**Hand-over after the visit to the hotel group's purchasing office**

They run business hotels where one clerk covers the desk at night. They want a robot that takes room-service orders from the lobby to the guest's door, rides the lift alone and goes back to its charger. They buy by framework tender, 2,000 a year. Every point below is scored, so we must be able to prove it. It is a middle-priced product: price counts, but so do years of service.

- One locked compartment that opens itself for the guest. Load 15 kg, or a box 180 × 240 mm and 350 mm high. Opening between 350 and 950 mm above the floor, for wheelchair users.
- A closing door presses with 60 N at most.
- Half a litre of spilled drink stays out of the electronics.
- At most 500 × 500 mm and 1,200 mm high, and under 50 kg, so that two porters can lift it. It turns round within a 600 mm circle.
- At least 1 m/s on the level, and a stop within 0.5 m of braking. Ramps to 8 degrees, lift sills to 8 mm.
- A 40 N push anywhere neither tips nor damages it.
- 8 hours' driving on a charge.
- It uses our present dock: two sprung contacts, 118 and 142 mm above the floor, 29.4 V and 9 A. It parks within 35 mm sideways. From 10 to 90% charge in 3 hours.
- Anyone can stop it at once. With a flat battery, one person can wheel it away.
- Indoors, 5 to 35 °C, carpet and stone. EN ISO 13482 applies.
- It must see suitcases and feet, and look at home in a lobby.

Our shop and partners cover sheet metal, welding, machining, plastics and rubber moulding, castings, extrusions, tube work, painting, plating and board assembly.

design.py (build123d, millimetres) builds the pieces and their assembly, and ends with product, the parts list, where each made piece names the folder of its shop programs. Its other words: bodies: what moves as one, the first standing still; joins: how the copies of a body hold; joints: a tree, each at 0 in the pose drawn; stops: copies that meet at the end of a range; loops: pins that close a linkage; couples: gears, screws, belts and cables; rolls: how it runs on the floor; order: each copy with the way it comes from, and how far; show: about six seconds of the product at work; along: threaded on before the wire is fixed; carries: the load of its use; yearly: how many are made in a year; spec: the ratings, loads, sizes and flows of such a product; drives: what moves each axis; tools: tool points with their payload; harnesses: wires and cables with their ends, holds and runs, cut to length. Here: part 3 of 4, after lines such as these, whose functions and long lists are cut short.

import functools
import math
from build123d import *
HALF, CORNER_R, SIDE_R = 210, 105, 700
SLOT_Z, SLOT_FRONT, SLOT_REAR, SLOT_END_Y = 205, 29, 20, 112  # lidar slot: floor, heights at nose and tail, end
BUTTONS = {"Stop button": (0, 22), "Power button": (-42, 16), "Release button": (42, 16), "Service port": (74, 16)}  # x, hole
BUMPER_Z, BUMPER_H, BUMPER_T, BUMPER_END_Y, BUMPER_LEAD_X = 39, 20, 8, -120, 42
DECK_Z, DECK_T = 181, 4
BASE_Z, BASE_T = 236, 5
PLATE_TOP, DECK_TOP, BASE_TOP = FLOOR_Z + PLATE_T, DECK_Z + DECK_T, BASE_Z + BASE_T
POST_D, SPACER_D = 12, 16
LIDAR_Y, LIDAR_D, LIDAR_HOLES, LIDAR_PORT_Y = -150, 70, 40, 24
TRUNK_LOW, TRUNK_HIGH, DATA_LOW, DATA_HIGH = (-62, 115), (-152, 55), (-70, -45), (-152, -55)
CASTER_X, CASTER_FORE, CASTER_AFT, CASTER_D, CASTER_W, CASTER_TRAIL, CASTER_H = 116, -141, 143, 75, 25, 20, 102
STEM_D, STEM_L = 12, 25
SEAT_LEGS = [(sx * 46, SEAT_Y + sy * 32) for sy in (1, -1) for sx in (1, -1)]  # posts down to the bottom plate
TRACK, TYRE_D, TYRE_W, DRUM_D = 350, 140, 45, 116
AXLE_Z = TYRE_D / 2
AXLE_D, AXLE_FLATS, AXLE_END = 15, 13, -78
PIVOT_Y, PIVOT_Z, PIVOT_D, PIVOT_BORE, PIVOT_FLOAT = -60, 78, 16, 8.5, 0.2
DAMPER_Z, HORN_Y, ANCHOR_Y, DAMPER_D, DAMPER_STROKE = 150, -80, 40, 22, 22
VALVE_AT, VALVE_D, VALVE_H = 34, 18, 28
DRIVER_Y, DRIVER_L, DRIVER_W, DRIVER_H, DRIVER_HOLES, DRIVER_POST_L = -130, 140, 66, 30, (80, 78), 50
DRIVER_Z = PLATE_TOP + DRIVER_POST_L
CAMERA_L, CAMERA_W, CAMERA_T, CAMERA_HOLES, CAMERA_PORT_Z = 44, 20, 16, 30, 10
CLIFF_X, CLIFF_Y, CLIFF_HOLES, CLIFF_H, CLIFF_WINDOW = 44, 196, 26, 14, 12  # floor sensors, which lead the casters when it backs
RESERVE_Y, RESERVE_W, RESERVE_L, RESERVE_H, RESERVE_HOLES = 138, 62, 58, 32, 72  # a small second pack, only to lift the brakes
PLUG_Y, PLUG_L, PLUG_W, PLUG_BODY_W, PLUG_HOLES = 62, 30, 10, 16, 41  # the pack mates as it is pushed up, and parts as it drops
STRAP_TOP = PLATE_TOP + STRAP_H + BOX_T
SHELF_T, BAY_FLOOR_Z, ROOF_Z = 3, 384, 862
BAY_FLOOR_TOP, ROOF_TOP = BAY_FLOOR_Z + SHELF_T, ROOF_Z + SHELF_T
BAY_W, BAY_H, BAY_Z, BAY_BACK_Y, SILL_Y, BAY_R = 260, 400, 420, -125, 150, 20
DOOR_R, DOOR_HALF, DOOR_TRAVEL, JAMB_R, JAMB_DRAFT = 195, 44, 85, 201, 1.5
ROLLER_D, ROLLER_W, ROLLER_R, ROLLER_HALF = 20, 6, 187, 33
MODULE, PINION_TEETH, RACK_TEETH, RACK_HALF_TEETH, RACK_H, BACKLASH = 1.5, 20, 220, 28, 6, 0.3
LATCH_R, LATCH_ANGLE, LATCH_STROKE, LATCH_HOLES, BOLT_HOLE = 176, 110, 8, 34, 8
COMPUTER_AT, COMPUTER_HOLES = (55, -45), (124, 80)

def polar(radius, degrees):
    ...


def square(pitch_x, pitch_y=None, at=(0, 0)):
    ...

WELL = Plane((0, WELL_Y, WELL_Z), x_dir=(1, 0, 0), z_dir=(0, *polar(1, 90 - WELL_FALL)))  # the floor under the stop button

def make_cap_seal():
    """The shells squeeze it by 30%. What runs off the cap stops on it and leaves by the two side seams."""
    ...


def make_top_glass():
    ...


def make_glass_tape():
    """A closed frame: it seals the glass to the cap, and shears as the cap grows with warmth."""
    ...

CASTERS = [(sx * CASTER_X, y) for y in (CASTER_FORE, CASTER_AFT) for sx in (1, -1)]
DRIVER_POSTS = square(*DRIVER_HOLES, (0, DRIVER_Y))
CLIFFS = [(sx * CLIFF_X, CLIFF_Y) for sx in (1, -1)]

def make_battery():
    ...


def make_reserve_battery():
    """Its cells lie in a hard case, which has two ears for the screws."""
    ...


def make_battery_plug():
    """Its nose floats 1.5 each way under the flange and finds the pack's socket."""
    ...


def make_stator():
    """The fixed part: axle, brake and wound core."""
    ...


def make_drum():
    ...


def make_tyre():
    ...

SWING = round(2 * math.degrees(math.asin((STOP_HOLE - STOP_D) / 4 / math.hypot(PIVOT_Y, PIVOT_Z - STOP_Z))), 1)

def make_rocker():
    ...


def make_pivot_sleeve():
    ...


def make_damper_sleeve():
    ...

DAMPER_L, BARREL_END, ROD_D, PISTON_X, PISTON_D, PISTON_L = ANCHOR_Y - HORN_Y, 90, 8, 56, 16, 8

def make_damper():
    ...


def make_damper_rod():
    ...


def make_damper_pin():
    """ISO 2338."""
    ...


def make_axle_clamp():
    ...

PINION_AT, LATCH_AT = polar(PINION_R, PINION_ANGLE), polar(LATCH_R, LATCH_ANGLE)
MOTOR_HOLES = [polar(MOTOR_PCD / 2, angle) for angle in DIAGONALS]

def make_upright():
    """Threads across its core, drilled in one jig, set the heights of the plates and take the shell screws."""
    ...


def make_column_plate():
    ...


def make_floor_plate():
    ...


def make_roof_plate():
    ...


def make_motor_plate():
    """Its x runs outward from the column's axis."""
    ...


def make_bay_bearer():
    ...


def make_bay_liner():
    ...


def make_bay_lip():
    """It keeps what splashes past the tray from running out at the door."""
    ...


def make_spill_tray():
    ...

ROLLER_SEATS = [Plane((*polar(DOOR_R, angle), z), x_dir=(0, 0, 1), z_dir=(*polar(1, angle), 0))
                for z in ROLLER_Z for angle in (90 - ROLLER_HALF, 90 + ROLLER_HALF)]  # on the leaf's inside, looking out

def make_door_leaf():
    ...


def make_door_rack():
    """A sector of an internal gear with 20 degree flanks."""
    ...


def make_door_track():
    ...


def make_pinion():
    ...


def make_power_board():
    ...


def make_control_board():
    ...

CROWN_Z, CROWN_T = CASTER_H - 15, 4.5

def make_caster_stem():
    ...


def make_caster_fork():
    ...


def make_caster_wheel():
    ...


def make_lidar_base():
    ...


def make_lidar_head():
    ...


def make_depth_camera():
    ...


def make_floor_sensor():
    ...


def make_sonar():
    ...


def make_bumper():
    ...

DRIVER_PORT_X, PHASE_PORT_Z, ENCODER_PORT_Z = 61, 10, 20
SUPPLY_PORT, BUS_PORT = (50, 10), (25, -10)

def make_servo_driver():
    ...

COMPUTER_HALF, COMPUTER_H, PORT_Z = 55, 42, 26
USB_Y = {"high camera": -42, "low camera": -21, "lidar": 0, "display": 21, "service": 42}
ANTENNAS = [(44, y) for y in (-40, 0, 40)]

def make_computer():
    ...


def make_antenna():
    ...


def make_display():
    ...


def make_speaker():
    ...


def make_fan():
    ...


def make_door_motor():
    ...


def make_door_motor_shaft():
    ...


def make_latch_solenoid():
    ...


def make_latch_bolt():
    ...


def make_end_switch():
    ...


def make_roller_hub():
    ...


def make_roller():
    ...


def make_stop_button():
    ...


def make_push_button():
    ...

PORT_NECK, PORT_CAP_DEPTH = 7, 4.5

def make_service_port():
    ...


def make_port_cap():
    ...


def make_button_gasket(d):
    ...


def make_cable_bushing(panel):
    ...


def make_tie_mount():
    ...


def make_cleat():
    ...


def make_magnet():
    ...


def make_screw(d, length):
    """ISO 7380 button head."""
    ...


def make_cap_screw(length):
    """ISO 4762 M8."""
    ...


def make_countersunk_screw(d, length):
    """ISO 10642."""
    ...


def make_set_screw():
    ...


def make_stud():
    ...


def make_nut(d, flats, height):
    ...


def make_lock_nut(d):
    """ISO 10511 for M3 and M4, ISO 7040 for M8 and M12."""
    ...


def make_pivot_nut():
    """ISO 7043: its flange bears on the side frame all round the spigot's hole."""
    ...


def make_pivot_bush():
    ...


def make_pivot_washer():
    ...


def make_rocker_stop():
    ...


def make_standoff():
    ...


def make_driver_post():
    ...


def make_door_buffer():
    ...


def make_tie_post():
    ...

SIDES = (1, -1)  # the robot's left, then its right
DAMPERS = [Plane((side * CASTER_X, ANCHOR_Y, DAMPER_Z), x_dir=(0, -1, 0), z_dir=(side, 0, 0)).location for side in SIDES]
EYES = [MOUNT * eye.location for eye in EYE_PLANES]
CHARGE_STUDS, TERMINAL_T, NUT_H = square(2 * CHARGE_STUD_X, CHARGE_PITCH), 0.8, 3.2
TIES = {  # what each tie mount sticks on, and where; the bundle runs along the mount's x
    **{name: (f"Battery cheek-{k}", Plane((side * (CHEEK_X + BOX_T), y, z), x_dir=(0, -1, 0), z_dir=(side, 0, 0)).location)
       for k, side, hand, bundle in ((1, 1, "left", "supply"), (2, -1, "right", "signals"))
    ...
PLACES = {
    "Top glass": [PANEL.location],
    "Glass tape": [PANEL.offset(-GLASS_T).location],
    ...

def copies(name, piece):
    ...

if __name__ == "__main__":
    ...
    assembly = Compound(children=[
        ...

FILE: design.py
        *copies("Rocker", make_rocker()),  # Rocker
        *copies("Axle clamp", make_axle_clamp()),  # Axle clamp
        *copies("Pivot sleeve", make_pivot_sleeve()),  # Pivot sleeve
        *copies("Damper sleeve", make_damper_sleeve()),  # Damper sleeve
        *copies("Column plate", make_column_plate()),  # Column plate
        *copies("Floor plate", make_floor_plate()),  # Floor plate
        *copies("Roof plate", make_roof_plate()),  # Roof plate
        *copies("Motor plate", make_motor_plate()),  # Motor plate
        *copies("Upright", make_upright()),  # Upright
        *copies("Bay bearer", make_bay_bearer()),  # Bay bearer
        Location() * make_bay_liner(),  # Bay liner-1
        *copies("Spill tray", make_spill_tray()),  # Spill tray
        Location() * make_door_leaf(),  # Door leaf-1
        *copies("Door rack", make_door_rack()),  # Door rack
        *copies("Door track", make_door_track()),  # Door track
        *copies("Pinion", make_pinion()),  # Pinion
        *copies("Power board", make_power_board()),  # Power board
        *copies("Control board", make_control_board()),  # Control board
        *copies("Top glass", make_top_glass()),  # Top glass
        *copies("Glass tape", make_glass_tape()),  # Glass tape
        *copies("Display", make_display()),  # Display
        Location() * make_bumper(),  # Bumper-1
        Location() * make_cap_seal(),  # Cap seal-1
        Location() * make_bay_lip(),  # Bay lip-1
        *copies("Caster stem", make_caster_stem()),  # Caster stem
        *copies("Caster fork", make_caster_fork()),  # Caster fork
        *copies("Caster wheel", make_caster_wheel()),  # Caster wheel
        *copies("Battery", make_battery()),  # Battery
        *copies("Reserve battery", make_reserve_battery()),  # Reserve battery
        *copies("Battery plug", make_battery_plug()),  # Battery plug
        *copies("Servo driver", make_servo_driver()),  # Servo driver
        *copies("Driver post", make_driver_post()),  # Driver post
        *copies("Sonar", make_sonar()),  # Sonar
        *copies("Floor sensor", make_floor_sensor()),  # Floor sensor
        *copies("Depth camera", make_depth_camera()),  # Depth camera
        *copies("Lidar base", make_lidar_base()),  # Lidar base
        *copies("Lidar head", make_lidar_head()),  # Lidar head
        *copies("Stator", make_stator()),  # Stator
        *copies("Drum", make_drum()),  # Drum
        *copies("Tyre", make_tyre()),  # Tyre
        *copies("Pivot bush", make_pivot_bush()),  # Pivot bush
        *copies("Pivot washer", make_pivot_washer()),  # Pivot washer
        *copies("Pivot bolt", make_cap_screw(60)),  # Pivot bolt
        *copies("Rocker stop", make_rocker_stop()),  # Rocker stop
        *copies("Damper", make_damper()),  # Damper
        *copies("Damper rod", make_damper_rod()),  # Damper rod
        *copies("Damper pin", make_damper_pin()),  # Damper pin
        *copies("Damper bolt", make_cap_screw(50)),  # Damper bolt
        *copies("Cleat", make_cleat()),  # Cleat
        *copies("Door roller", make_roller()),  # Door roller
        *copies("Roller hub", make_roller_hub()),  # Roller hub
        *copies("Door magnet", make_magnet()),  # Door magnet
        *copies("Door buffer", make_door_buffer()),  # Door buffer
        *copies("Door motor", make_door_motor()),  # Door motor
        *copies("Door motor shaft", make_door_motor_shaft()),  # Door motor shaft
        *copies("Latch solenoid", make_latch_solenoid()),  # Latch solenoid
        *copies("Latch bolt", make_latch_bolt()),  # Latch bolt
        *copies("End switch", make_end_switch()),  # End switch
        *copies("Switch nut", make_nut(8, 13, 4)),  # Switch nut
        *copies("Computer", make_computer()),  # Computer
        *copies("Antenna", make_antenna()),  # Antenna
        *copies("Speaker", make_speaker()),  # Speaker
        *copies("Fan", make_fan()),  # Fan
        *copies("Stop button", make_stop_button()),  # Stop button
        *copies("Power button", make_push_button()),  # Power button
        *copies("Release button", make_push_button()),  # Release button
        *copies("Service port", make_service_port()),  # Service port
        *copies("Port cap", make_port_cap()),  # Port cap
        *copies("Stop button gasket", make_button_gasket(22)),  # Stop button gasket
        *copies("Button gasket", make_button_gasket(16)),  # Button gasket
        *copies("Stop button nut", make_nut(22, 25, 3)),  # Stop button nut
        *copies("Button nut", make_nut(16, 19, 3)),  # Button nut
        *copies("Deck bushing", make_cable_bushing(DECK_T)),  # Deck bushing
        *copies("Column bushing", make_cable_bushing(BASE_T)),  # Column bushing
        *copies("Shelf bushing", make_cable_bushing(SHELF_T)),  # Shelf bushing
        *copies("Tie post", make_tie_post()),  # Tie post
        *copies("Tie mount", make_tie_mount()),  # Tie mount
        *copies("Standoff", make_standoff()),  # Standoff
        *copies("Contact stud", make_stud()),  # Contact stud
        *copies("Contact nut", make_nut(4, 7, NUT_H)),  # Contact nut
        *copies("Strip nut", make_lock_nut(4)),  # Strip nut
        *copies("Plate nut", make_lock_nut(4)),  # Plate nut
        *copies("Buffer nut", make_lock_nut(4)),  # Buffer nut
        *copies("Rack nut", make_lock_nut(3)),  # Rack nut
        *copies("Pivot nut", make_pivot_nut()),  # Pivot nut
        *copies("Rocker stop nut", make_lock_nut(8)),  # Rocker stop nut
        *copies("Caster nut", make_lock_nut(STEM_D)),  # Caster nut
        *copies("Liner screw", make_countersunk_screw(3, 8)),  # Liner screw
        *copies("Clamp screw", make_countersunk_screw(6, 20)),  # Clamp screw
        *copies("Set screw", make_set_screw()),  # Set screw
        *copies("Post screw", make_screw(6, 16)),  # Post screw
        *copies("Spacer screw", make_screw(6, 16)),  # Spacer screw
        *copies("Skirt screw", make_screw(4, 8)),  # Skirt screw
        *copies("Slot liner screw", make_screw(4, 8)),  # Slot liner screw
        *copies("Hanger screw", make_screw(4, 8)),  # Hanger screw
        *copies("Hatch screw", make_screw(4, 6)),  # Hatch screw
        *copies("Seat screw", make_screw(6, 16)),  # Seat screw
        *copies("Driver screw", make_screw(4, 10)),  # Driver screw
        *copies("Battery screw", make_screw(4, 6)),  # Battery screw
        *copies("Board screw", make_screw(3, 8)),  # Board screw
        *copies("Mount screw", make_screw(4, 12)),  # Mount screw
        *copies("Camera screw", make_screw(3, 6)),  # Camera screw
        *copies("Lidar screw", make_screw(3, 10)),  # Lidar screw
        *copies("Sensor screw", make_screw(3, 6)),  # Sensor screw
        *copies("Plug screw", make_screw(3, 5)),  # Plug screw
        *copies("Side frame screw", make_screw(6, 12)),  # Side frame screw
        *copies("Side foot screw", make_screw(6, 16)),  # Side foot screw
        *copies("Reserve screw", make_screw(3, 6)),  # Reserve screw
        *copies("Upright screw", make_screw(5, 20)),  # Upright screw
        *copies("Cleat screw", make_screw(4, 20)),  # Cleat screw
        *copies("Plate screw", make_screw(4, 14)),  # Plate screw
        *copies("Low shell screw", make_screw(4, 35)),  # Low shell screw
        *copies("Middle shell screw", make_screw(4, 30)),  # Middle shell screw
        *copies("High shell screw", make_screw(4, 30)),  # High shell screw
        *copies("Bearer screw", make_screw(3, 6)),  # Bearer screw
        *copies("Track screw", make_screw(3, 6)),  # Track screw
        *copies("Roller screw", make_screw(4, 12)),  # Roller screw
        *copies("Rack screw", make_screw(3, 10)),  # Rack screw
        *copies("Motor screw", make_screw(3, 8)),  # Motor screw
        *copies("Motor plate screw", make_screw(4, 8)),  # Motor plate screw
        *copies("Flange screw", make_screw(3, 5)),  # Flange screw
        *copies("Fan screw", make_screw(3, 20)),  # Fan screw
    ])


# ---------------------------------------------------------------- bill of materials
def bought(name, finish=None, grams=None, **more):
    return {key: value for key, value in dict(bought=name, finish=finish, grams=grams, **more).items() if value}


def threaded(d, pitch, z0, z1, at=(0, 0), male=True):
    return [{"male": male, "d": d, "pitch": pitch, "from": [*at, z0], "to": [*at, z1]}]


def tapped_holes(d, points, z0, z1):
    return [thread for at in points for thread in threaded(d, {3: 0.5, 4: 0.7}[d], z0, z1, at, male=False)]


WHITE, BLACK = "#f1eeea plastic", "#111113 plastic"
LOCKED = " with locking patch"
CASTER = "swivel castor 75 mm with M12 x 25 stem, twin ball race, polyurethane tread, 60 kg"
LIDAR = "2D scanning lidar with motor, 25 m, 10 Hz, USB, 5 V 2.5 W"
HUB_MOTOR = "hub servo motor 5.5 inch, 24 V 120 W, 7 Nm, with tyre, Hall switches, 1024-pulse encoder, leads and 5 Nm spring-applied brake"
DAMPER = "lockable oil damper, 22 mm stroke, 2 Ns/mm in and 10 out, with solenoid release 24 V 2 W; holds 800 N without current"
ROLLER = "ball-bearing door roller 20 x 6, nylon tyre, hub tapped M4"
DOOR_MOTOR = "DC gear motor 36 mm, 100:1, 12 V 8 W, 68 rpm, 0.7 Nm, with Hall encoder"
SOLENOID = "solenoid bolt 12 V 6 W, 8 mm stroke, spring return"

MADE = {
    "Front shell": ("ABS", WHITE),
    "Rear shell": ("ABS", WHITE),
    "Front skirt": ("ABS", WHITE),
    "Rear skirt": ("ABS", WHITE),
    "Cap": ("PC-ABS", BLACK),
    "Slot liner": ("ABS", BLACK),
    "Bottom plate": ("mild steel S235", "black paint"),
    "Deck": ("aluminium 5052-H32", "black anodised aluminium"),
    "Battery hatch": ("steel DC01", "zinc steel"),
    "Skirt hanger": ("mild steel S235", "zinc steel"),
    "Chassis post": ("free-cutting steel 11SMnPb30", "zinc steel"),
    "Seat post": ("free-cutting steel 11SMnPb30", "zinc steel"),
    "Side frame": ("mild steel S235", "zinc steel"),
    "Slot spacer": ("free-cutting steel 11SMnPb30", "zinc steel"),
    "Caster seat": ("mild steel S235", "zinc steel"),
    "Battery strap": ("steel DC01", "zinc steel"),
    "Battery cheek": ("steel DC01", "zinc steel"),
    "Battery pad": ("foam", "black foam"),
    "Camera mount": ("steel DC01", "black paint"),
    "Contact carrier": ("PC-ABS V0", BLACK),
    "Charging strip": ("brass C260", "nickel"),
    "Rocker": ("aluminium 6061-T6", "aluminium"),
    "Axle clamp": ("structural steel S355", "zinc steel"),
    "Pivot sleeve": ("steel C45", "nickel"),
    "Column plate": ("aluminium 5052-H32", "black anodised aluminium"),
    "Floor plate": ("aluminium 5052-H32", "aluminium"),
    "Roof plate": ("aluminium 5052-H32", "aluminium"),
    "Motor plate": ("aluminium 5052-H32", "aluminium"),
    "Upright": ("aluminium 6063-T6", "aluminium"),
    "Bay bearer": ("aluminium 6063-T6", "aluminium"),
    "Bay liner": ("ABS", "light grey plastic"),
    "Spill tray": ("PP", "dark grey plastic"),
    "Door leaf": ("ABS", WHITE),
    "Door rack": ("acetal (POM)", "white plastic"),
    "Door track": ("acetal (POM)", BLACK),
    "Pinion": ("brass C360", "brass"),
    "Power board": ("FR4", "green plastic"),
    "Control board": ("FR4", "green plastic"),
    "Seat prop": ("free-cutting steel 11SMnPb30", "zinc steel"),
    "Damper sleeve": ("steel C45", "nickel"),
}
BOUGHT = {
    "Top glass": bought("toughened cover glass 330 x 216 x 3, black-backed round the display window", "#0c0c0e paint", 510, material="glass"),
    "Glass tape": bought("double-sided acrylic foam tape 1.1 thick, die-cut to a frame 10 wide", "black foam", 7, material="foam"),
    "Display": bought("7 inch touch display module, USB-C, 5 V 4 W", BLACK, 260),
    "Bumper": bought("pressure-sensitive safety edge 20 x 8, curved, with 8.2 k end resistor and socket", "dark grey rubber", 85, material="rubber EPDM"),
    "Caster stem": bought(CASTER, "zinc steel", 120, threads=threaded(STEM_D, 1.75, CASTER_H, CASTER_H + STEM_L)),
    "Caster fork": bought(CASTER, "zinc steel", 125),
    "Caster wheel": bought(CASTER, "dark grey plastic", 105),
    "Battery": bought("lithium-ion battery pack 25.2 V 30 Ah (7S6P of 5 Ah cells) with protection board, thermistor, RS485 charge counter and blind-mate socket", "#2466b8 plastic", 3800),
    "Reserve battery": bought("lithium-ion battery pack 25.2 V 0.8 Ah (7S1P) with protection board, thermistor and lead", "#2466b8 plastic", 180),
    "Battery plug": bought("floating blind-mate connector with leads, two 30 A blades and two signal contacts", BLACK, 20),
    "Servo driver": bought("dual hub servo driver 24 V 2 x 15 A, RS485, with dynamic brake", "black paint", 420, material="aluminium 6063-T6"),
    "Sonar": bought("ultrasonic ranging sensor 16 mm, RS485, 5 V 0.1 W", BLACK, 10),
    "Floor sensor": bought("infrared ranging sensor 10 to 300 mm, RS485, 5 V 0.1 W", BLACK, 5),
    "Depth camera": bought("time-of-flight camera module 80 x 70 degrees, USB-C, 5 V 2 W", "#26282b paint", 25,
                           threads=tapped_holes(3, [(side * CAMERA_HOLES / 2, 0) for side in SIDES], 0, 6)),
    "Lidar base": bought(LIDAR, BLACK, 120, threads=tapped_holes(3, square(LIDAR_HOLES), 0, 8)),
    "Lidar head": bought(LIDAR, BLACK, 60),
    "Stator": bought(HUB_MOTOR, "steel", 1750),
    "Drum": bought(HUB_MOTOR, "aluminium", 900),
    "Tyre": bought(HUB_MOTOR, "black rubber", 240, material="rubber NR"),
    "Pivot bush": bought("flanged polymer plain bush 16 x 18 x 12", "#d8c878 plastic", 1.3, material="acetal (POM)"),
    "Pivot washer": bought("large steel washer 8.4 x 24 x 2", "zinc steel", 6),
    "Pivot bolt": bought("ISO4762 M8x60"),
    "Damper": bought(DAMPER, "black paint", 190),
    "Damper rod": bought(DAMPER, "chrome", 55),
    "Damper pin": bought("ISO2338 12x35"),
    "Damper bolt": bought("ISO4762 M8x50"),
    "Rocker stop": bought("urethane-sleeved steel stop pin 16 x 25 with M8 stud", "black rubber", 30, threads=threaded(8, 1.25, 0, -16)),
    "Driver post": bought("steel hexagon spacer M4 x 50, male and female", "zinc steel", 21,
                          threads=threaded(4, 0.7, 0, -6) + tapped_holes(4, [(0, 0)], DRIVER_POST_L, DRIVER_POST_L - 10)),
    "Cleat": bought("die-cast corner bracket 2028 for slot 6 profile", "aluminium", 12, material="aluminium A380"),
    "Door roller": bought(ROLLER, "white plastic", 3),
    "Roller hub": bought(ROLLER, "steel", 4, threads=tapped_holes(4, [(0, 0)], 0, -11)),
    "Door magnet": bought("MAGNET 6x3"),
    "Door buffer": bought("urethane-sleeved steel stop pin 12 x 15 with M4 stud", "black rubber", 8, threads=threaded(4, 0.7, 0, -10)),
    "Door motor": bought(DOOR_MOTOR, "steel", 400, threads=tapped_holes(3, MOTOR_HOLES, 0, 7)),
    "Door motor shaft": bought(DOOR_MOTOR, "steel", 20),
    "Latch solenoid": bought(SOLENOID, "zinc steel", 110),
    "Latch bolt": bought(SOLENOID, "steel", 22),
    "End switch": bought("magnetic reed switch M8 barrel, with leads", "nickel", 12, threads=threaded(8, 1, 14, -24)),
    "Switch nut": bought("ISO4035 M8x1"),

    "Computer": bought("embedded computer 12 V 18 W with fan, audio amplifier, 4G, Wi-Fi and lift radio", "dark grey paint", 620, material="aluminium 6063-T6",
                       threads=[thread for at in ANTENNAS for thread in threaded(6.35, 0.706, COMPUTER_H, COMPUTER_H + 6, at)]),
    "Antenna": bought("stub antenna, SMA", BLACK, 8, threads=threaded(6.35, 0.706, 0, 7, male=False)),
    "Speaker": bought("boxed loudspeaker 4 ohm 3 W", BLACK, 90),
    "Fan": bought("fan 60 x 15, 12 V 1 W", BLACK, 35),
    "Stop button": bought("emergency stop button 22 mm, latching, 2 NC, 24 V 3 A, IP65", "#c81e1e plastic", 45, threads=threaded(22, 1, 0, -14)),
    "Power button": bought("push button 16 mm, momentary, 24 V 2 A, IP67", "stainless steel", 16, threads=threaded(16, 1, 0, -14)),
    "Release button": bought("push button 16 mm, momentary, 24 V 2 A, IP67", "stainless steel", 16, threads=threaded(16, 1, 0, -14)),
    "Service port": bought("USB-C panel socket 16 mm, potted, IP67, with lead", BLACK, 12, threads=threaded(16, 1, 0, -14) + threaded(16, 1, 2, PORT_NECK)),
    "Port cap": bought("screw cap M16x1 for a panel socket, IP67", BLACK, 2, threads=threaded(16, 1, 0, -PORT_CAP_DEPTH, male=False)),
    "Stop button gasket": bought("flat rubber gasket 22 x 28 x 1", "black rubber", 0.3, material="rubber EPDM"),
    "Button gasket": bought("flat rubber gasket 16 x 22 x 1", "black rubber", 0.2, material="rubber EPDM"),
    "Cap seal": bought("self-adhesive closed-cell foam strip 10 x 8, 1.35 m", "black foam", 14, material="foam"),
    "Bay lip": bought("self-adhesive rubber strip 8 x 5, 0.28 m", "dark grey rubber", 12, material="rubber EPDM"),
    "Stop button nut": bought("panel nut M22x1", "nickel", 4, threads=threaded(22, 1, 0, 3, male=False)),
    "Button nut": bought("panel nut M16x1", "nickel", 3, threads=threaded(16, 1, 0, 3, male=False)),
    "Deck bushing": bought("nylon snap bushing for a 30 mm hole in a 4 mm panel", BLACK, 2, material="PA6"),
    "Column bushing": bought("nylon snap bushing for a 30 mm hole in a 5 mm panel", BLACK, 2, material="PA6"),
    "Shelf bushing": bought("nylon snap bushing for a 30 mm hole in a 3 mm panel", BLACK, 2, material="PA6"),
    "Tie post": bought("steel spacer post 8 x 50 with M3 stud", "zinc steel", 19, threads=threaded(3, 0.5, 0, -5)),
    "Tie mount": bought("self-adhesive cable tie mount 19 x 19", "white plastic", 1, material="ABS"),
    "Standoff": bought("STANDOFF M3x12"),
    "Contact stud": bought("STUD M4x16"),
    "Contact nut": bought("ISO4032 M4"),
    "Strip nut": bought("ISO10511 M4"),
    "Plate nut": bought("ISO10511 M4"),
    "Buffer nut": bought("ISO10511 M4"),
    "Rack nut": bought("ISO10511 M3"),
    "Pivot nut": bought("nylon-insert flange nut M8", "zinc steel", 8, threads=threaded(8, 1.25, 0, 9.2, male=False)),
    "Rocker stop nut": bought("ISO7040 M8"),
    "Caster nut": bought("ISO7040 M12"),
    "Liner screw": bought("ISO10642 M3x8" + LOCKED),
    "Clamp screw": bought("ISO10642 M6x20" + LOCKED),
    "Set screw": bought("ISO4026 M4x6" + LOCKED),
    "Post screw": bought("ISO7380 M6x16" + LOCKED),
    "Spacer screw": bought("ISO7380 M6x16" + LOCKED),
    "Skirt screw": bought("ISO7380 M4x8" + LOCKED),
    "Slot liner screw": bought("ISO7380 M4x8" + LOCKED, "blackened steel"),
    "Hanger screw": bought("ISO7380 M4x8" + LOCKED),
    "Hatch screw": bought("ISO7380 M4x6" + LOCKED),
    "Seat screw": bought("ISO7380 M6x16" + LOCKED),
    "Driver screw": bought("ISO7380 M4x10" + LOCKED),
    "Battery screw": bought("ISO7380 M4x6" + LOCKED),
    "Board screw": bought("ISO7380 M3x8" + LOCKED),
    "Mount screw": bought("ISO7380 M4x12" + LOCKED),
    "Camera screw": bought("ISO7380 M3x6" + LOCKED),
    "Lidar screw": bought("ISO7380 M3x10" + LOCKED),
    "Sensor screw": bought("ISO7380 M3x6" + LOCKED),
    "Plug screw": bought("ISO7380 M3x5" + LOCKED),
    "Side frame screw": bought("ISO7380 M6x12" + LOCKED),
    "Side foot screw": bought("ISO7380 M6x16" + LOCKED),
    "Reserve screw": bought("ISO7380 M3x6" + LOCKED),
    "Upright screw": bought("ISO7380 M5x20" + LOCKED),
    "Cleat screw": bought("ISO7380 M4x20" + LOCKED),
    "Plate screw": bought("ISO7380 M4x14"),
    "Low shell screw": bought("ISO7380 M4x35" + LOCKED, "blackened steel"),
    "Middle shell screw": bought("ISO7380 M4x30" + LOCKED, "blackened steel"),
    "High shell screw": bought("ISO7380 M4x30" + LOCKED, "blackened steel"),
    "Bearer screw": bought("ISO7380 M3x6" + LOCKED),
    "Track screw": bought("ISO7380 M3x6" + LOCKED),
    "Roller screw": bought("ISO7380 M4x12" + LOCKED),
    "Rack screw": bought("ISO7380 M3x10"),
    "Motor screw": bought("ISO7380 M3x8" + LOCKED),
    "Motor plate screw": bought("ISO7380 M4x8" + LOCKED),
    "Flange screw": bought("ISO7380 M3x5" + LOCKED),
    "Fan screw": bought("ISO7380 M3x20" + LOCKED),
}


def each(name, *numbers):
    """The names of a piece's copies: all of them, or those numbered."""
    return [f"{name}-{k}" for k in numbers or range(1, len(PLACES.get(name, [0])) + 1)]


def share(name, k, parts=2):
    """The k-th of equal shares of a piece's copies."""
    size = len(each(name)) // parts
    return each(name)[(k - 1) * size:k * size]


def shares(k, *names):
    return [copy for name in names for copy in share(name, k)]


# ---------------------------------------------------------------- bodies, joints and drives
UP, DOWN, FRONT, REAR = [0, 0, 1], [0, 0, -1], [0, -1, 0], [0, 1, 0]
DOOR_RATIO = RACK_TEETH / PINION_TEETH
BODIES = {
    "frame": ["Bottom plate-1"],
    "door": ["Door leaf-1", "Door rack-1", "Door magnet-1", *each("Rack screw"), *each("Rack nut"), *each("Roller hub"), *each("Roller screw")],
    "pinion": ["Pinion-1", "Door motor shaft-1", "Set screw-1"],
    "bolt": ["Latch bolt-1"],
    "lidar head": ["Lidar head-1"],
}
JOINTS = [
    {"name": "door", "type": "hinge", "on": "frame", "moves": "door", "at": [0, 0, BAY_Z + BAY_H / 2], "axis": DOWN, "range": [0, DOOR_TRAVEL], "after": {"latch": LATCH_STROKE}},
    {"name": "pinion", "type": "hinge", "on": "frame", "moves": "pinion", "at": [*PINION_AT, ROOF_TOP], "axis": DOWN},
    {"name": "latch", "type": "slide", "on": "frame", "moves": "bolt", "at": [*LATCH_AT, ROOF_TOP], "axis": UP, "range": [0, LATCH_STROKE]},
    {"name": "lidar", "type": "hinge", "on": "frame", "moves": "lidar head", "at": [0, LIDAR_Y, SLOT_Z], "axis": UP},
]
STOPS = [
    {"joint": "door", "at": 0, "between": ["Door leaf-1", "Door buffer-1"]},
    {"joint": "door", "at": DOOR_TRAVEL, "between": ["Door leaf-1", "Door buffer-2"]},
]
DRIVES = [
    # The bridge's current limit keeps the closing force at the leaf under 50 N
    {"joint": "door", "by": ["Door motor-1", "Door motor shaft-1"], "rated": 7, "peak": 9, "speed": 37},
    # The coil only lifts the bolt, and holds it up while the door is open; the unit's own spring drops it
    {"joint": "latch", "by": ["Latch solenoid-1", "Latch bolt-1"], "rated": 3, "peak": 5, "speed": 100},
    {"joint": "lidar", "by": ["Lidar base-1", "Lidar head-1"], "rated": 0.005, "peak": 0.01, "speed": 3600},
]
JOINS = [
    ["Top glass-1", "Glass tape-1", "glue"], ["Glass tape-1", "Cap-1", "glue"],
    ["Display-1", "Top glass-1", "glue"], ["Bumper-1", "Front skirt-1", "glue"], ["Cap seal-1", "Cap-1", "glue"],
    ["Door magnet-1", "Door leaf-1", "glue"], ["Battery pad-1", "Battery-1", "glue"], ["Spill tray-1", "Bay liner-1", "rests"],
    ["Bay lip-1", "Bay liner-1", "glue"],
    # Standoffs and contact studs are self-clinching: the sheet flows into an undercut behind a flush head
    *[[copy, plate, "press"] for k, plate in enumerate(("Caster seat-1", "Roof plate-1"), 1) for copy in share("Standoff", k)],
    *[[copy, f"Charging strip-{k}", "press"] for k in (1, 2) for copy in each("Contact stud", k, k + 2)],
    *[[copy, plate, "snap"] for plate, bushings in (("Deck-1", each("Deck bushing")), ("Column plate-1", each("Column bushing")),
                                                    ("Floor plate-1", share("Shelf bushing", 1)), ("Roof plate-1", share("Shelf bushing", 2))) for copy in bushings],
    *[[copy, skirt, "glue"] for k, skirt in enumerate(("Front skirt-1", "Rear skirt-1"), 1) for copy in share("Sonar", k)],
    *[[copy, base, "glue"] for copy, (base, _) in zip(each("Tie mount"), TIES.values())],
]
WHEELS, LOOPS = [], []
for k, (side, hand) in enumerate(zip(SIDES, ("left", "right")), 1):
    rocker, wheel, damper, rod = (f"{hand} {name}" for name in ("rocker", "wheel", "damper", "damper rod"))
    BODIES[rocker] = shares(k, "Rocker", "Pivot bush", "Damper pin", "Axle clamp", "Clamp screw", "Stator") + [f"Caster stem-{k}"]
    BODIES |= {wheel: shares(k, "Drum", "Tyre"), damper: [f"Damper-{k}"], rod: [f"Damper rod-{k}"]}
    JOINTS += [
        # The floor sets the rocker's angle: where one of its wheels rises, the other sinks
        {"name": f"{hand} suspension", "type": "hinge", "on": "frame", "moves": rocker, "at": [side * CASTER_X, PIVOT_Y, PIVOT_Z], "axis": [1, 0, 0],
         "range": [-SWING, SWING], "holds_by": "load"},
        {"name": wheel, "type": "hinge", "on": rocker, "moves": wheel, "at": [side * TRACK / 2, 0, AXLE_Z], "axis": [1, 0, 0]},
        {"name": damper, "type": "hinge", "on": "frame", "moves": damper, "at": [side * CASTER_X, ANCHOR_Y, DAMPER_Z], "axis": [1, 0, 0]},
        {"name": rod, "type": "slide", "on": damper, "moves": rod, "at": [side * CASTER_X, ANCHOR_Y - PISTON_X, DAMPER_Z], "axis": FRONT,
         "range": [-DAMPER_STROKE / 2, DAMPER_STROKE / 2]},
    ]
    LOOPS.append({"between": [rod, rocker], "at": [side * CASTER_X, HORN_Y, DAMPER_Z], "axis": [1, 0, 0]})
    STOPS += [{"joint": f"{hand} suspension", "at": at, "between": [f"Rocker-{k}", f"Rocker stop-{k}"]} for at in (-SWING, SWING)]
    DRIVES.append({"joint": wheel, "by": [f"Stator-{k}", f"Drum-{k}"], "rated": 7, "peak": 12, "speed": 984, "brake": True})
    JOINS += [[copy, f"Rocker-{k}", "press"] for copy in shares(k, "Pivot bush", "Damper pin")]
    WHEELS.append([wheel, f"Tyre-{k}"])
for k, ((x, y), base) in enumerate(zip(CASTERS, ("left rocker", "right rocker", "frame", "frame")), 1):
    fork, wheel = f"caster swivel {k}", f"caster wheel {k}"
    BODIES |= {fork: [f"Caster fork-{k}"], wheel: [f"Caster wheel-{k}"]}
    JOINTS += [
        {"name": fork, "type": "hinge", "on": base, "moves": fork, "at": [x, y, CROWN_Z + CROWN_T / 2], "axis": UP},
        {"name": wheel, "type": "hinge", "on": fork, "moves": wheel, "at": [x, y + CASTER_TRAIL, CASTER_D / 2], "axis": [1, 0, 0]},
    ]
    WHEELS.append([wheel, f"Caster wheel-{k}"])
for k, seat in enumerate(ROLLER_SEATS, 1):
    BODIES[f"roller {k}"] = [f"Door roller-{k}"]
    JOINTS.append({"name": f"roller {k}", "type": "hinge", "on": "door", "moves": f"roller {k}", "at": seat.offset(ROLLER_R - DOOR_R).origin, "axis": seat.z_dir})


# ---------------------------------------------------------------- order of assembly
def put(names, way=None, travel=30):
    step = {"put": [names] if isinstance(names, str) else names}
    return step | {"from": way, "travel": travel} if way else step


def along_axis(names, sign=1, travel=30):
    """One step for each copy, which comes in along its own z."""
    return [put(copy, list(Plane(PLACES[name][int(k) - 1]).z_dir * sign), travel) for copy in names for name, k in [copy.rsplit("-", 1)]]


def group(name, *steps):
    return {"group": name, "steps": list(steps)}


def ties_on(*bases):
    return [copy for copy, (base, _) in zip(each("Tie mount"), TIES.values()) if base.startswith(bases)]


def caster_step(k):
    return put([f"Caster {part}-{k}" for part in ("stem", "fork", "wheel")], DOWN, 70)


def side_steps(k):
    """A side frame with its rocker, damper and front caster."""
    outer, inner = [SIDES[k - 1], 0, 0], [-SIDES[k - 1], 0, 0]
    return [
        group(f"rocker {k}", put(f"Rocker-{k}"), *along_axis(share("Pivot bush", k)), put(shares(k, "Damper", "Damper rod"), UP), put(f"Damper pin-{k}", outer, 50), caster_step(k)),
        group(f"side {k}", put(f"Side frame-{k}"), put(shares(k, "Rocker stop", "Pivot sleeve", "Damper sleeve"), outer, 50), put(f"Rocker stop nut-{k}", inner),
              put(f"@rocker {k}", outer, 60), put(each("Pivot washer", k, k + 2), outer), put(shares(k, "Pivot bolt", "Damper bolt"), outer, 70), put(each("Pivot nut", k, k + 2), inner)),
        put(f"@side {k}", UP, 190),
    ]


ORDER = [
    put("Bottom plate-1"),
    put(each("Battery cheek") + each("Floor sensor") + each("Reserve battery"), UP), put(each("Battery screw", 1, 2, 3, 4) + each("Sensor screw") + each("Reserve screw"), UP),
    put("Battery strap-1", UP, 160), put(each("Battery screw", 5, 6), UP), put("Battery plug-1", UP), put(each("Plug screw"), UP),
    *along_axis(ties_on("Battery cheek"), travel=12),
    group("seat", put("Caster seat-1"), put(share("Standoff", 1), DOWN), put(each("Seat post"), DOWN), put(each("Seat prop") + ties_on("Caster seat"), UP), *along_axis(share("Seat screw", 1)),
          caster_step(3), caster_step(4), put(each("Caster nut"), UP), put("Power board-1", UP), put(share("Board screw", 1), UP)),
    put("@seat", UP, 190), put(share("Seat screw", 2)[:4], DOWN),
    *side_steps(1), *side_steps(2), put(each("Side foot screw"), DOWN),
    put(each("Chassis post"), UP), put(share("Post screw", 1), DOWN),
    *[put(shares(k, "Stator", "Drum", "Tyre"), DOWN, 150) for k in (1, 2)], put(each("Axle clamp"), DOWN, 70), put(each("Clamp screw"), DOWN, 80),
    put(each("Driver post"), UP), put("Servo driver-1", UP, 100), put(each("Driver screw"), UP), *along_axis(ties_on("Battery strap"), travel=12),
    group("cameras", put("Camera mount-1"), *along_axis(each("Depth camera") + each("Camera screw") + ties_on("Camera mount"), travel=10)),
    put("@cameras", FRONT), put(each("Mount screw"), DOWN),
    group("deck", put("Deck-1"), put(["Lidar base-1", "Lidar head-1"], UP), put(each("Lidar screw"), DOWN),
          put(each("Slot spacer"), UP), put(share("Spacer screw", 1), DOWN), put(each("Deck bushing"), UP),
          put(each("Skirt hanger") + ties_on("Deck"), DOWN), put(each("Hanger screw"), UP)),
    put("@deck", UP, 140), put(share("Post screw", 2) + each("Side frame screw") + share("Seat screw", 2)[4:], UP),
    group("front skirt", put("Front skirt-1"), put(share("Sonar", 1), REAR), put("Bumper-1", FRONT, 120)),
    *[group(f"strip {k}", put(f"Charging strip-{k}"), put(each("Contact stud", k, k + 2), REAR)) for k in (1, 2)],
    group("rear skirt", put("Rear skirt-1"), put(share("Sonar", 2), FRONT), put("Contact carrier-1", REAR), put("@strip 1", REAR), put("@strip 2", REAR),
          put(each("Strip nut") + share("Contact nut", 1), FRONT), put(share("Contact nut", 2), FRONT), put(ties_on("Rear skirt"), FRONT)),
    put("@front skirt", FRONT, 230), put("@rear skirt", REAR, 230), *along_axis(each("Skirt screw")),
    put("Slot liner-1", UP, 60), put(each("Slot liner screw"), UP),
    group("column", put("Column plate-1"), put(each("Upright"), UP), put(each("Upright screw"), DOWN), put(each("Column bushing"), UP), put(share("Tie post", 1, 3), UP)),
    put("@column", UP), put(share("Spacer screw", 2), UP),
    put(share("Cleat", 1), DOWN), *along_axis(share("Cleat screw", 1)),
    group("floor", put("Floor plate-1"), put("Door track-1", UP), put(share("Track screw", 1), UP),
          put("Door buffer-1", UP), put("Buffer nut-1", DOWN), put(share("Shelf bushing", 1), UP), put(share("Tie post", 2, 3), DOWN)),
    put("@floor", UP, 610), put(share("Plate screw", 1), UP), put(share("Plate nut", 1), DOWN),
    put(share("Cleat", 2), UP), *along_axis(share("Cleat screw", 2)),
    group("roof", put("Roof plate-1"), put(share("Standoff", 2), DOWN), put(each("End switch"), UP), put(share("Switch nut", 1), UP), put(share("Switch nut", 2), DOWN),
          put("Door track-2", DOWN), put(share("Track screw", 2), DOWN),
          put(["Computer-1", "Speaker-1", "Fan-1", "Control board-1"], UP), put(each("Flange screw")[2:] + each("Fan screw") + share("Board screw", 2), UP),
          put(each("Antenna"), UP), put(share("Shelf bushing", 2), UP), put(share("Tie post", 3, 3), UP), put(ties_on("Roof plate"), UP)),
    put("@roof", UP, 160), put(share("Plate screw", 2), UP), put(share("Plate nut", 2), DOWN),
    group("door", put("Door leaf-1"), *[put([f"Roller hub-{k}", f"Door roller-{k}"], list(-seat.z_dir)) for k, seat in enumerate(ROLLER_SEATS, 1)],
          *along_axis(each("Roller screw")), put("Door rack-1", UP), put(each("Rack screw"), UP), put(each("Rack nut"), DOWN), put("Door magnet-1", UP)),
    # The leaf goes in between the front uprights and rolls round into the open ends of both tracks; the second buffer then shuts it in
    put("@door", FRONT, 120) | {"turn": {"at": [0, 0, BAY_Z], "axis": DOWN, "angle": 180}}, put("Door buffer-2", UP), put("Buffer nut-2", DOWN),
    group("bay", put("Bay liner-1"), put(each("Bay bearer"), DOWN), {"put": each("Liner screw"), "path": [[0, 0, 20], [0, 320, 0]]},
          {"put": ["Bay lip-1"], "path": [[0, 0, 20], [0, 320, 0]]},
          {"put": ["Spill tray-1"], "path": [[0, 0, 15], [0, 350, 0]]}, *along_axis(ties_on("Bay liner"))),
    put("@bay", FRONT, 420), put(each("Bearer screw"), DOWN),
    group("door drive", put("Motor plate-1"), put(["Door motor-1", "Door motor shaft-1"], UP, 40), put(each("Motor screw"), DOWN),
          put("Pinion-1", DOWN), *along_axis(["Set screw-1"], travel=10)),
    put("@door drive", UP, 60), put(each("Motor plate screw"), UP),
    put(["Latch solenoid-1", "Latch bolt-1"], UP, 40), put(each("Flange screw", 1, 2), UP),
    group("screen", put("Top glass-1"), *along_axis(["Display-1", "Glass tape-1"], -1)),
    group("cap", put("Cap-1"), put("@screen", UP), put("Cap seal-1", UP, 110), put(each("Stop button gasket") + each("Button gasket"), list(WELL.z_dir)),
          put([f"{name}-1" for name in BUTTONS], list(WELL.z_dir), 50), put("Port cap-1", list(WELL.z_dir)), put(["Stop button nut-1", *each("Button nut")], list(-WELL.z_dir), 40)),
    put("@cap", UP, 60),
    put("Rear shell-1", REAR, 240), put("Front shell-1", FRONT, 240),
    *along_axis(each("Low shell screw") + each("Middle shell screw") + each("High shell screw")),
    group("battery", put("Battery-1"), put("Battery pad-1", UP)), put("@battery", DOWN, 170), put("Battery hatch-1", DOWN), put(each("Hatch screw"), DOWN),
]

# ---------------------------------------------------------------- wiring
# Supply rails
#   VBAT     lithium-ion pack, 25.2 V and 29.4 V when full, 20 A fuse, surge clamp.
#   VDRIVE   from VBAT through two relays in series, 12 A (22 A for seconds). Each contact of the stop button breaks the plus of one earthed coil.
#            The controller closes the first relay, watches the driver's capacitors charge through a resistor (LINK), then closes the second;
#            a welded contact shows in that rise. After a stop it closes neither until it is reset on the screen.
#            The bumper's 8.2 k end resistor is watched by a window comparator in each channel: pressed, shorted or unplugged, it drops both relays.
#   BRAKE    from VDRIVE through a 1 A fuse while the second relay is fed, 0.55 A: brakes and dampers' valves. The controller opens that relay at every halt.
#            To wheel a dead robot, from STANDBY while the release button is held.
#   STANDBY  from VBAT or from the reserve pack, each through its own 1 A fuse and diode. VBAT keeps the reserve charged and cannot drain it;
#            alone it lifts the brakes for an hour.
#   CHARGE   from the charging strips through a 12 A fuse and an ideal diode, 29.4 V, 9 A: 10 to 90% in 2.8 hours with the electronics asleep.
#   MAIN     from VBAT through a 4 A fuse and a MOSFET. The power button turns it on; the controller holds it on until the computer has shut down.
#   +12V     step-down converter from MAIN, 3 A: the computer, which feeds its USB devices with 5 V.
#   +12VC    step-down converter from MAIN, 2.5 A fuse: control board (which makes its own 5 V and 3.3 V), relay coils, door, latch and fan, 1.8 A.
#   +5VS     step-down module from +12VC, 0.5 A: sonars and floor sensors.
# Loads and inputs: driver or input, and harness
#   hub motors and their encoders    servo driver                                          Left and Right motor, encoder
#   hub brakes, dampers' valves      BRAKE                                                 Left and Right brake, Reserve
#   servo driver                     VDRIVE, and RS485 from the control board              Drive supply, Front, Trunk
#   bumper, sonars, floor sensors    comparators and sensor bus of the control board       Front, Rear, Left and Right floor, Trunk
#   state of charge; dock voltage    the pack's counter on the sensor bus; a divider       Battery gauge, Trunk
#   lidar and both cameras           computer, USB                                         Data
#   display, service port            computer, USB                                         Display, Service
#   door motor and its encoder       DRV8870 bridge, fed through the stop button; inputs   Door motor
#   latch solenoid                   MOSFET on the control board                           Latch
#   end switches                     inputs of the control board                           End switches
#   stop, power and release buttons  relay coils, MAIN and BRAKE; inputs                   Buttons, Trunk
#   fan; loudspeaker                 +12VC; the computer's amplifier                       Fan; Speaker
FULL_VOLTS = 29.4
SENSOR_PINS, BUS_PINS, BUMPER_PINS = ["+5VS", "GND", "SENSOR_A", "SENSOR_B"], ["DRIVE_A", "DRIVE_B", "GND"], ["BUMPER", "GND"]
PINS = {  # the nets of each board connector, from pin 1 on; no STOP or RELEASE pin has a supply for a neighbour
    "battery": ["GND", "VBAT"],
    "gauge": SENSOR_PINS[2:],
    "charge": ["GND", "CHARGE"],
    "drive": ["GND", "VDRIVE"],
    "reserve": ["RESERVE", "GND"],
    "brake": 2 * ["BRAKE", "GND"],
    "trunk": ["+12V", "STANDBY", "POWER", "DRIVE_A", "DRIVE_B", "STOP1", "LINK", "BUMPER", "+12VC", "GND", "DOCKED", "RELEASE", "SENSOR_A", "SENSOR_B", "GND", "STOP2"],
    "front": 2 * SENSOR_PINS + BUS_PINS + BUMPER_PINS,
    "rear": 2 * SENSOR_PINS,
    "computer": ["+12V", "TXD", "RXD", "GND", "GND", "GND"],
    "door": ["MOTOR1", "MOTOR2", "+3V3", "GND", "DOOR_A", "DOOR_B"],
    "latch": ["+12VC", "LATCH"],
    "switches": ["SHUT", "GND", "OPEN", "GND"],
    "buttons": ["STANDBY", "GND", "RELEASE", "GND", "STOP2", "GND", "STOP1", "BUTTON", "FEED1", "FEED2"],
    "fan": ["+12VC", "GND"],
}
BUTTON_PINS = {"power": ["BUTTON", "GND"], "stop": ["STOP1", "FEED1", "FEED2", "STOP2"], "release": ["STANDBY", "RELEASE"]}
BUSES = ("DRIVE_", "SENSOR_")
COLOURS = ("yellow", "green", "blue", "white", "orange", "brown", "grey", "violet", "pink", "red")
BASE_READY, TOP_READY = "Mount screw-1", "Flange screw-1"  # the steps after which the base and the top bay are wired
LEFT, RIGHT, USB_D = [1, 0, 0], [-1, 0, 0], 3.5


def end(copy, by, at, out, **more):
    return {"on": copy, "by": by, "at": list(at), "out": list(out), **more}


def socket(board, reference, **more):
    return {"board": f"{board} board-1", "ref": reference, "out": UP, **more}


def usb(port, **more):
    return end("Computer-1", "USB-A", (COMPUTER_AT[0] - COMPUTER_HALF, COMPUTER_AT[1] + USB_Y[port], ROOF_TOP + PORT_Z), RIGHT, row=REAR, **more)


def computer_end(by, x):
    return end("Computer-1", by, (COMPUTER_AT[0] + x, COMPUTER_AT[1] + COMPUTER_HALF, ROOF_TOP + PORT_Z), REAR, row=LEFT)


def driver_end(by, port):
    return end("Servo driver-1", by, (port[0], DRIVER_Y + port[1], DRIVER_Z + DRIVER_H), UP, row=LEFT)


def camera_end(k):
    eye = Plane(EYES[k - 1] * Pos(CAMERA_L / 2, 0, CAMERA_PORT_Z))
    return end(f"Depth camera-{k}", "USB-C", eye.origin, eye.x_dir, row=list(eye.y_dir))


def sonar_end(k):
    return end(f"Sonar-{k}", "JST PH 4", (PLACES["Sonar"][k - 1] * Pos(0, 10, -16)).position, UP, row=LEFT)


def tie(name, bundle, **more):
    mount = Plane(TIES[name][1])
    return {"tie": f"Tie mount-{list(TIES).index(name) + 1}", "at": list(mount.offset(4.8 + bundle / 2).origin), "along": list(mount.x_dir), **more}


def wires(nets, start, finish, size, amps, first=1, signal=None):
    """One wire a net, from pin first of start to pin 1 of finish and so on; signals may take a thinner size. The buses run as pairs."""
    colours, rows = iter(COLOURS), []
    for k, net in enumerate(nets):
        if net.startswith(BUSES):
            continue
        colour = "black" if net == "GND" else "red" if net[0] == "+" or net in ("VBAT", "VDRIVE", "RESERVE") else next(colours)
        thin = signal and colour not in ("black", "red")
        rows.append([net, f"{start}.{first + k}", f"{finish}.{k + 1}", f"{signal if thin else size} {colour}", 0.55 if thin else amps])
    return rows


def pairs(nets, start, finish, first=1):
    """A twisted pair for each RS485 bus among the nets."""
    return [{"kind": "2x0.14 twisted pair", "d": 2, "from": start, "to": finish,
             "cores": [[nets[n], str(first + n), str(n + 1), colour, 0.05] for n, colour in ((k, "white"), (k + 1, "blue"))]}
            for k, net in enumerate(nets) if net.startswith(BUSES) and net.endswith("A")]


def usb_cable(start, finish, amps):
    return {"kind": "USB cable", "d": USB_D, "from": start, "to": finish, "amps": amps}


def riser(name, k, way, bundle, length):
    """The holds and the way of a bundle from the foot of the column to the top bay."""
    posts = [{"tie": f"Tie post-{n}", "at": list((PLACES["Tie post"][n - 1] * Pos(*polar(4.3 + bundle / 2, angle), 36)).position), "along": UP, "after": step}
             for n, angle, step in ((k, 0, "@column"), (k + 2, 90, "@floor"), (k + 4, -90, "@roof"))]
    holds = dict(zip(("foot", "floor", "head"), posts)) | {f"wall {n}": tie(f"{name} {n}", bundle, after="@bay") for n in (1, 2, 3, 4)}
    return holds, ["foot", length, "floor", 104, [*way, BAY_FLOOR_Z], "wall 1", 117, "wall 2", 117, "wall 3", 117, "wall 4", 115, [*way, ROOF_Z], "head"]


def side_harnesses(k, hand):
    """The three leads of a hub motor, which hang in loops for the rocker's swing, and the leads of a damper and a floor sensor."""
    side = SIDES[k - 1]

    def hub(y, z):
        return end(f"Stator-{k}", "lead", (side * (TRACK / 2 + AXLE_END), y, AXLE_Z + z), [-side, 0, 0], pitch=0)

    kinds = (("motor", -1, "MR30", PHASE_PORT_Z, 50, ["U", "V", "W"], "AWG18 PTFE", 6),
             ("encoder", 1, "JST GH 8", ENCODER_PORT_Z, 58, ["+5V", "GND", "A", "B", "INDEX", "HALL_U", "HALL_V", "HALL_W"], "AWG28 PTFE", 0.05))
    for name, up, plug, z, tail, nets, size, amps in kinds:
        cheek = tie(f"{hand.lower()} motor", 4)
        cheek["at"][2] += 2 * up
        yield {"name": f"{hand} {name}", "after": BASE_READY,
               "ends": {"hub": hub(-1.5, 2 * up), "driver": end("Servo driver-1", plug, (side * DRIVER_PORT_X, DRIVER_Y + DRIVER_W / 2, DRIVER_Z + z), REAR, row=LEFT)},
               "holds": {"cheek": cheek},
               "runs": [["hub", 105, [side * 76, 8, 72 + 3 * up], [side * 66, 6, 94 + 3 * up], "cheek", tail, [side * 69, -65, 103 + 4 * up], "driver"]],
               "wires": wires(nets, "driver", "hub", size, amps)}
    yield {"name": f"{hand} brake", "after": BASE_READY,
           "ends": {"hub": hub(2.5, 0), "board": socket("Power", f"J{7 + k}"),
                    "valve": end(f"Damper-{k}", "lead", (DAMPERS[k - 1] * Pos(VALVE_AT - VALVE_D / 2, 0, VALVE_H - 5)).position, REAR, pitch=0)},
           "holds": {"cheek": tie(f"{hand.lower()} brake", 2.2), "seat": tie(f"{hand.lower()} valve", 2.2)},
           "runs": [["hub", 105, [side * 80, 14, 78], [side * 68, 20, 108], "cheek", 68, [side * 64, 80, 138], "board"],
                    ["valve", 112, [side * 140, 60, 142], [side * 141, 88, 120], "seat", 97, [side * 100, 96, 126], [side * 70, 95, 142], "board"]],
           "wires": wires(PINS["brake"][:2], "board", "hub", "AWG24 PTFE", 0.2) + wires(PINS["brake"][2:], "board", "valve", "AWG24 PTFE", 0.1, 3)}
    x, y = SEAT_LEGS[k - 1]
    yield {"name": f"{hand} floor", "after": BASE_READY,
           "ends": {"sensor": end(f"Floor sensor-{k}", "JST PH 4", (*CLIFFS[k - 1], PLATE_TOP + CLIFF_H), UP, row=LEFT), "board": socket("Power", f"J{9 + k}")},
           "holds": {"post": {"tie": f"Seat post-{k}", "at": [x, y + POST_D / 2 + 1.8, 76], "along": UP}},
           "runs": [["sensor", 44, "post", 112, [side * 45, 186, 92], [side * 40, 190, 112], [side * 26, 178, 138], "board"]],
           "wires": wires(SENSOR_PINS, "board", "sensor", "AWG26", 0.05), "cables": pairs(SENSOR_PINS, "board", "sensor")}


def plug_end(x, pitch):
    return end("Battery plug-1", "lead", (x, PLUG_Y + PLUG_BODY_W / 2, STRAP_TOP + 4.5), REAR, row=LEFT, pitch=pitch)


TRUNK_HOLDS, TRUNK_WAY = riser("trunk", 1, TRUNK_HIGH, 7, 138)
DATA_HOLDS, DATA_WAY = riser("data", 2, DATA_HIGH, 7.6, 118)
HARNESSES = [
    *side_harnesses(1, "Left"),
    *side_harnesses(2, "Right"),
    {"name": "Battery lead", "after": BASE_READY,
     "ends": {"pack": plug_end(5, 6), "board": socket("Power", "J1")},
     "runs": [["pack", 74, "board"]],
     "wires": wires(PINS["battery"], "board", "pack", "AWG12 silicone", 14)},
    {"name": "Battery gauge", "after": BASE_READY,
     "ends": {"pack": plug_end(-9, 0), "board": socket("Power", "J7")},
     "runs": [["pack", 68, "board"]],
     "cables": pairs(PINS["gauge"], "board", "pack")},
    {"name": "Reserve", "after": BASE_READY,
     "ends": {"pack": end("Reserve battery-1", "lead", (-10, RESERVE_Y + RESERVE_L / 2, PLATE_TOP + RESERVE_H - 6), REAR, row=LEFT), "board": socket("Power", "J12")},
     "runs": [["pack", 108, [-10, 186, 85], [-10, 184, 130], "board"]],
     "wires": wires(PINS["reserve"], "board", "pack", "AWG22", 0.55)},
    {"name": "Drive supply", "after": BASE_READY,
     "ends": {"board": socket("Power", "J3", keyed="the other gender than the battery's plug"), "driver": driver_end("XT60", SUPPLY_PORT)},
     "holds": {"rear": tie("supply 1", 9.2), "front": tie("supply 2", 9.2)},
     "runs": [["board", 98, [67, 74, 156], "rear", 82, "front", 102, [58, -100, 154], "driver"]],
     "wires": wires(PINS["drive"], "board", "driver", "AWG12 silicone", 12)},
    {"name": "Front", "after": BASE_READY,
     "ends": {"board": socket("Power", "J5"), "left": sonar_end(1), "right": sonar_end(2),
              "driver": driver_end("JST XH 3", BUS_PORT),
              "bumper": end("Bumper-1", "JST PH 2", (BUMPER_LEAD_X, -HALF - 3, BUMPER_Z + BUMPER_H / 2), REAR, row=LEFT)},
     "holds": {"rear": tie("signals 1", 5.4), "front": tie("signals 2", 5.4), "fork": {"at": [-56, -115, 144], "along": FRONT}, "nose": tie("nose", 3),
               "post": {"tie": "Driver post-2", "at": [DRIVER_POSTS[1][0], DRIVER_POSTS[1][1] - 5.3, 70], "along": DOWN}},
     "runs": [{"via": ["board", 90, "rear", 82, "front", 78, "fork"], "cover": "braid"}, ["fork", 100, [-5, -140, 146], "driver"], ["fork", 148, [-85, -170, 160], "right"],
              ["fork", 105, [-42, -165, 154], "nose"], ["nose", 140, [65, -190, 155], "left"], ["nose", 118, [40, -186, 135], "post", 88, [26, -178, 48], [24, -188, 58], "bumper"]],
     "wires": wires(SENSOR_PINS, "board", "left", "AWG26", 0.05) + wires(SENSOR_PINS, "board", "right", "AWG26", 0.05, 5)
     + wires(BUS_PINS, "board", "driver", "AWG26", 0.05, 9) + wires(BUMPER_PINS, "board", "bumper", "AWG26", 0.05, 12),
     "cables": pairs(SENSOR_PINS, "board", "left") + pairs(SENSOR_PINS, "board", "right", 5) + pairs(BUS_PINS, "board", "driver", 9)},
    {"name": "Rear", "after": ties_on("Rear skirt")[0],
     "ends": {"board": socket("Power", "J6"), "left": sonar_end(3), "right": sonar_end(4)},
     "holds": {"tail": tie("tail", 2.6)},
     "runs": [["board", 115, [-50, 185, 150], "tail", 115, [60, 200, 130], "left"], ["board", 125, [-75, 182, 150], "right"]],
     "wires": wires(SENSOR_PINS, "board", "left", "AWG26", 0.05, 5) + wires(SENSOR_PINS, "board", "right", "AWG26", 0.05),
     "cables": pairs(SENSOR_PINS, "board", "left", 5) + pairs(SENSOR_PINS, "board", "right")},
    {"name": "Charging", "after": "Contact nut-2",
     "ends": {"board": socket("Power", "J2"),
              **{pole: end(f"Contact stud-{k}", "ring M4", (PLACES["Contact nut"][k - 3] * Pos(0, 0, NUT_H)).position, RIGHT, row=FRONT) for pole, k in (("plus", 3), ("minus", 4))}},
     "runs": [["plus", 110, [0, 188, 160], "board"], ["minus", 115, [12, 192, 122], [4, 176, 148], "board"]],
     "wires": [["GND", "board.1", "minus.1", "AWG16 silicone black", 9], ["CHARGE", "board.2", "plus.1", "AWG16 silicone red", 9]]},
    {"name": "Trunk", "after": "@deck",
     "ends": {"base": socket("Power", "J4"), "top": socket("Control", "J1", after="Plate screw-5")},
     "holds": TRUNK_HOLDS,
     "runs": [{"via": ["base", 149, [*TRUNK_LOW, DECK_Z], [*TRUNK_LOW, BASE_Z], *TRUNK_WAY, 120, [-122, 74, 938], "top"], "cover": "braid"}],
     "wires": wires(PINS["trunk"], "base", "top", "AWG20", 2.5, signal="AWG26"),
     "cables": pairs(PINS["trunk"], "base", "top")},
    {"name": "Data", "after": "@deck",
     "ends": {"low": camera_end(1), "high": camera_end(2), "lidar": end("Lidar base-1", "USB-C", (0, LIDAR_Y + LIDAR_PORT_Y, DECK_TOP), DOWN, row=LEFT),
              **{f"{port.split()[0]} port": usb(port, after="Plate screw-5") for port in ("low camera", "high camera", "lidar")}},
     "holds": DATA_HOLDS | {"deck": tie("cameras", 7), "strap": tie("lidar", USB_D)},
     "runs": [["low", 120, [-68, -180, 135], "deck"], ["high", 94, [-66, -180, 162], "deck"], ["deck", 215, [-72, -70, 156], [*DATA_LOW, DECK_Z], [*DATA_LOW, BASE_Z], "foot"],
              ["lidar", 80, [8, -106, 132], "strap", 225, [-77, -72, 145], [*DATA_LOW, DECK_Z], [*DATA_LOW, BASE_Z], "foot"], DATA_WAY,
              ["head", 165, [-120, -60, 930], "low port"], ["head", 180, [-120, -78, 930], "high port"], ["head", 160, [-120, -42, 930], "lidar port"]],
     "cables": [usb_cable(f"{name} port", name, amps) for name, amps in (("low", 0.4), ("high", 0.4), ("lidar", 0.5))]},
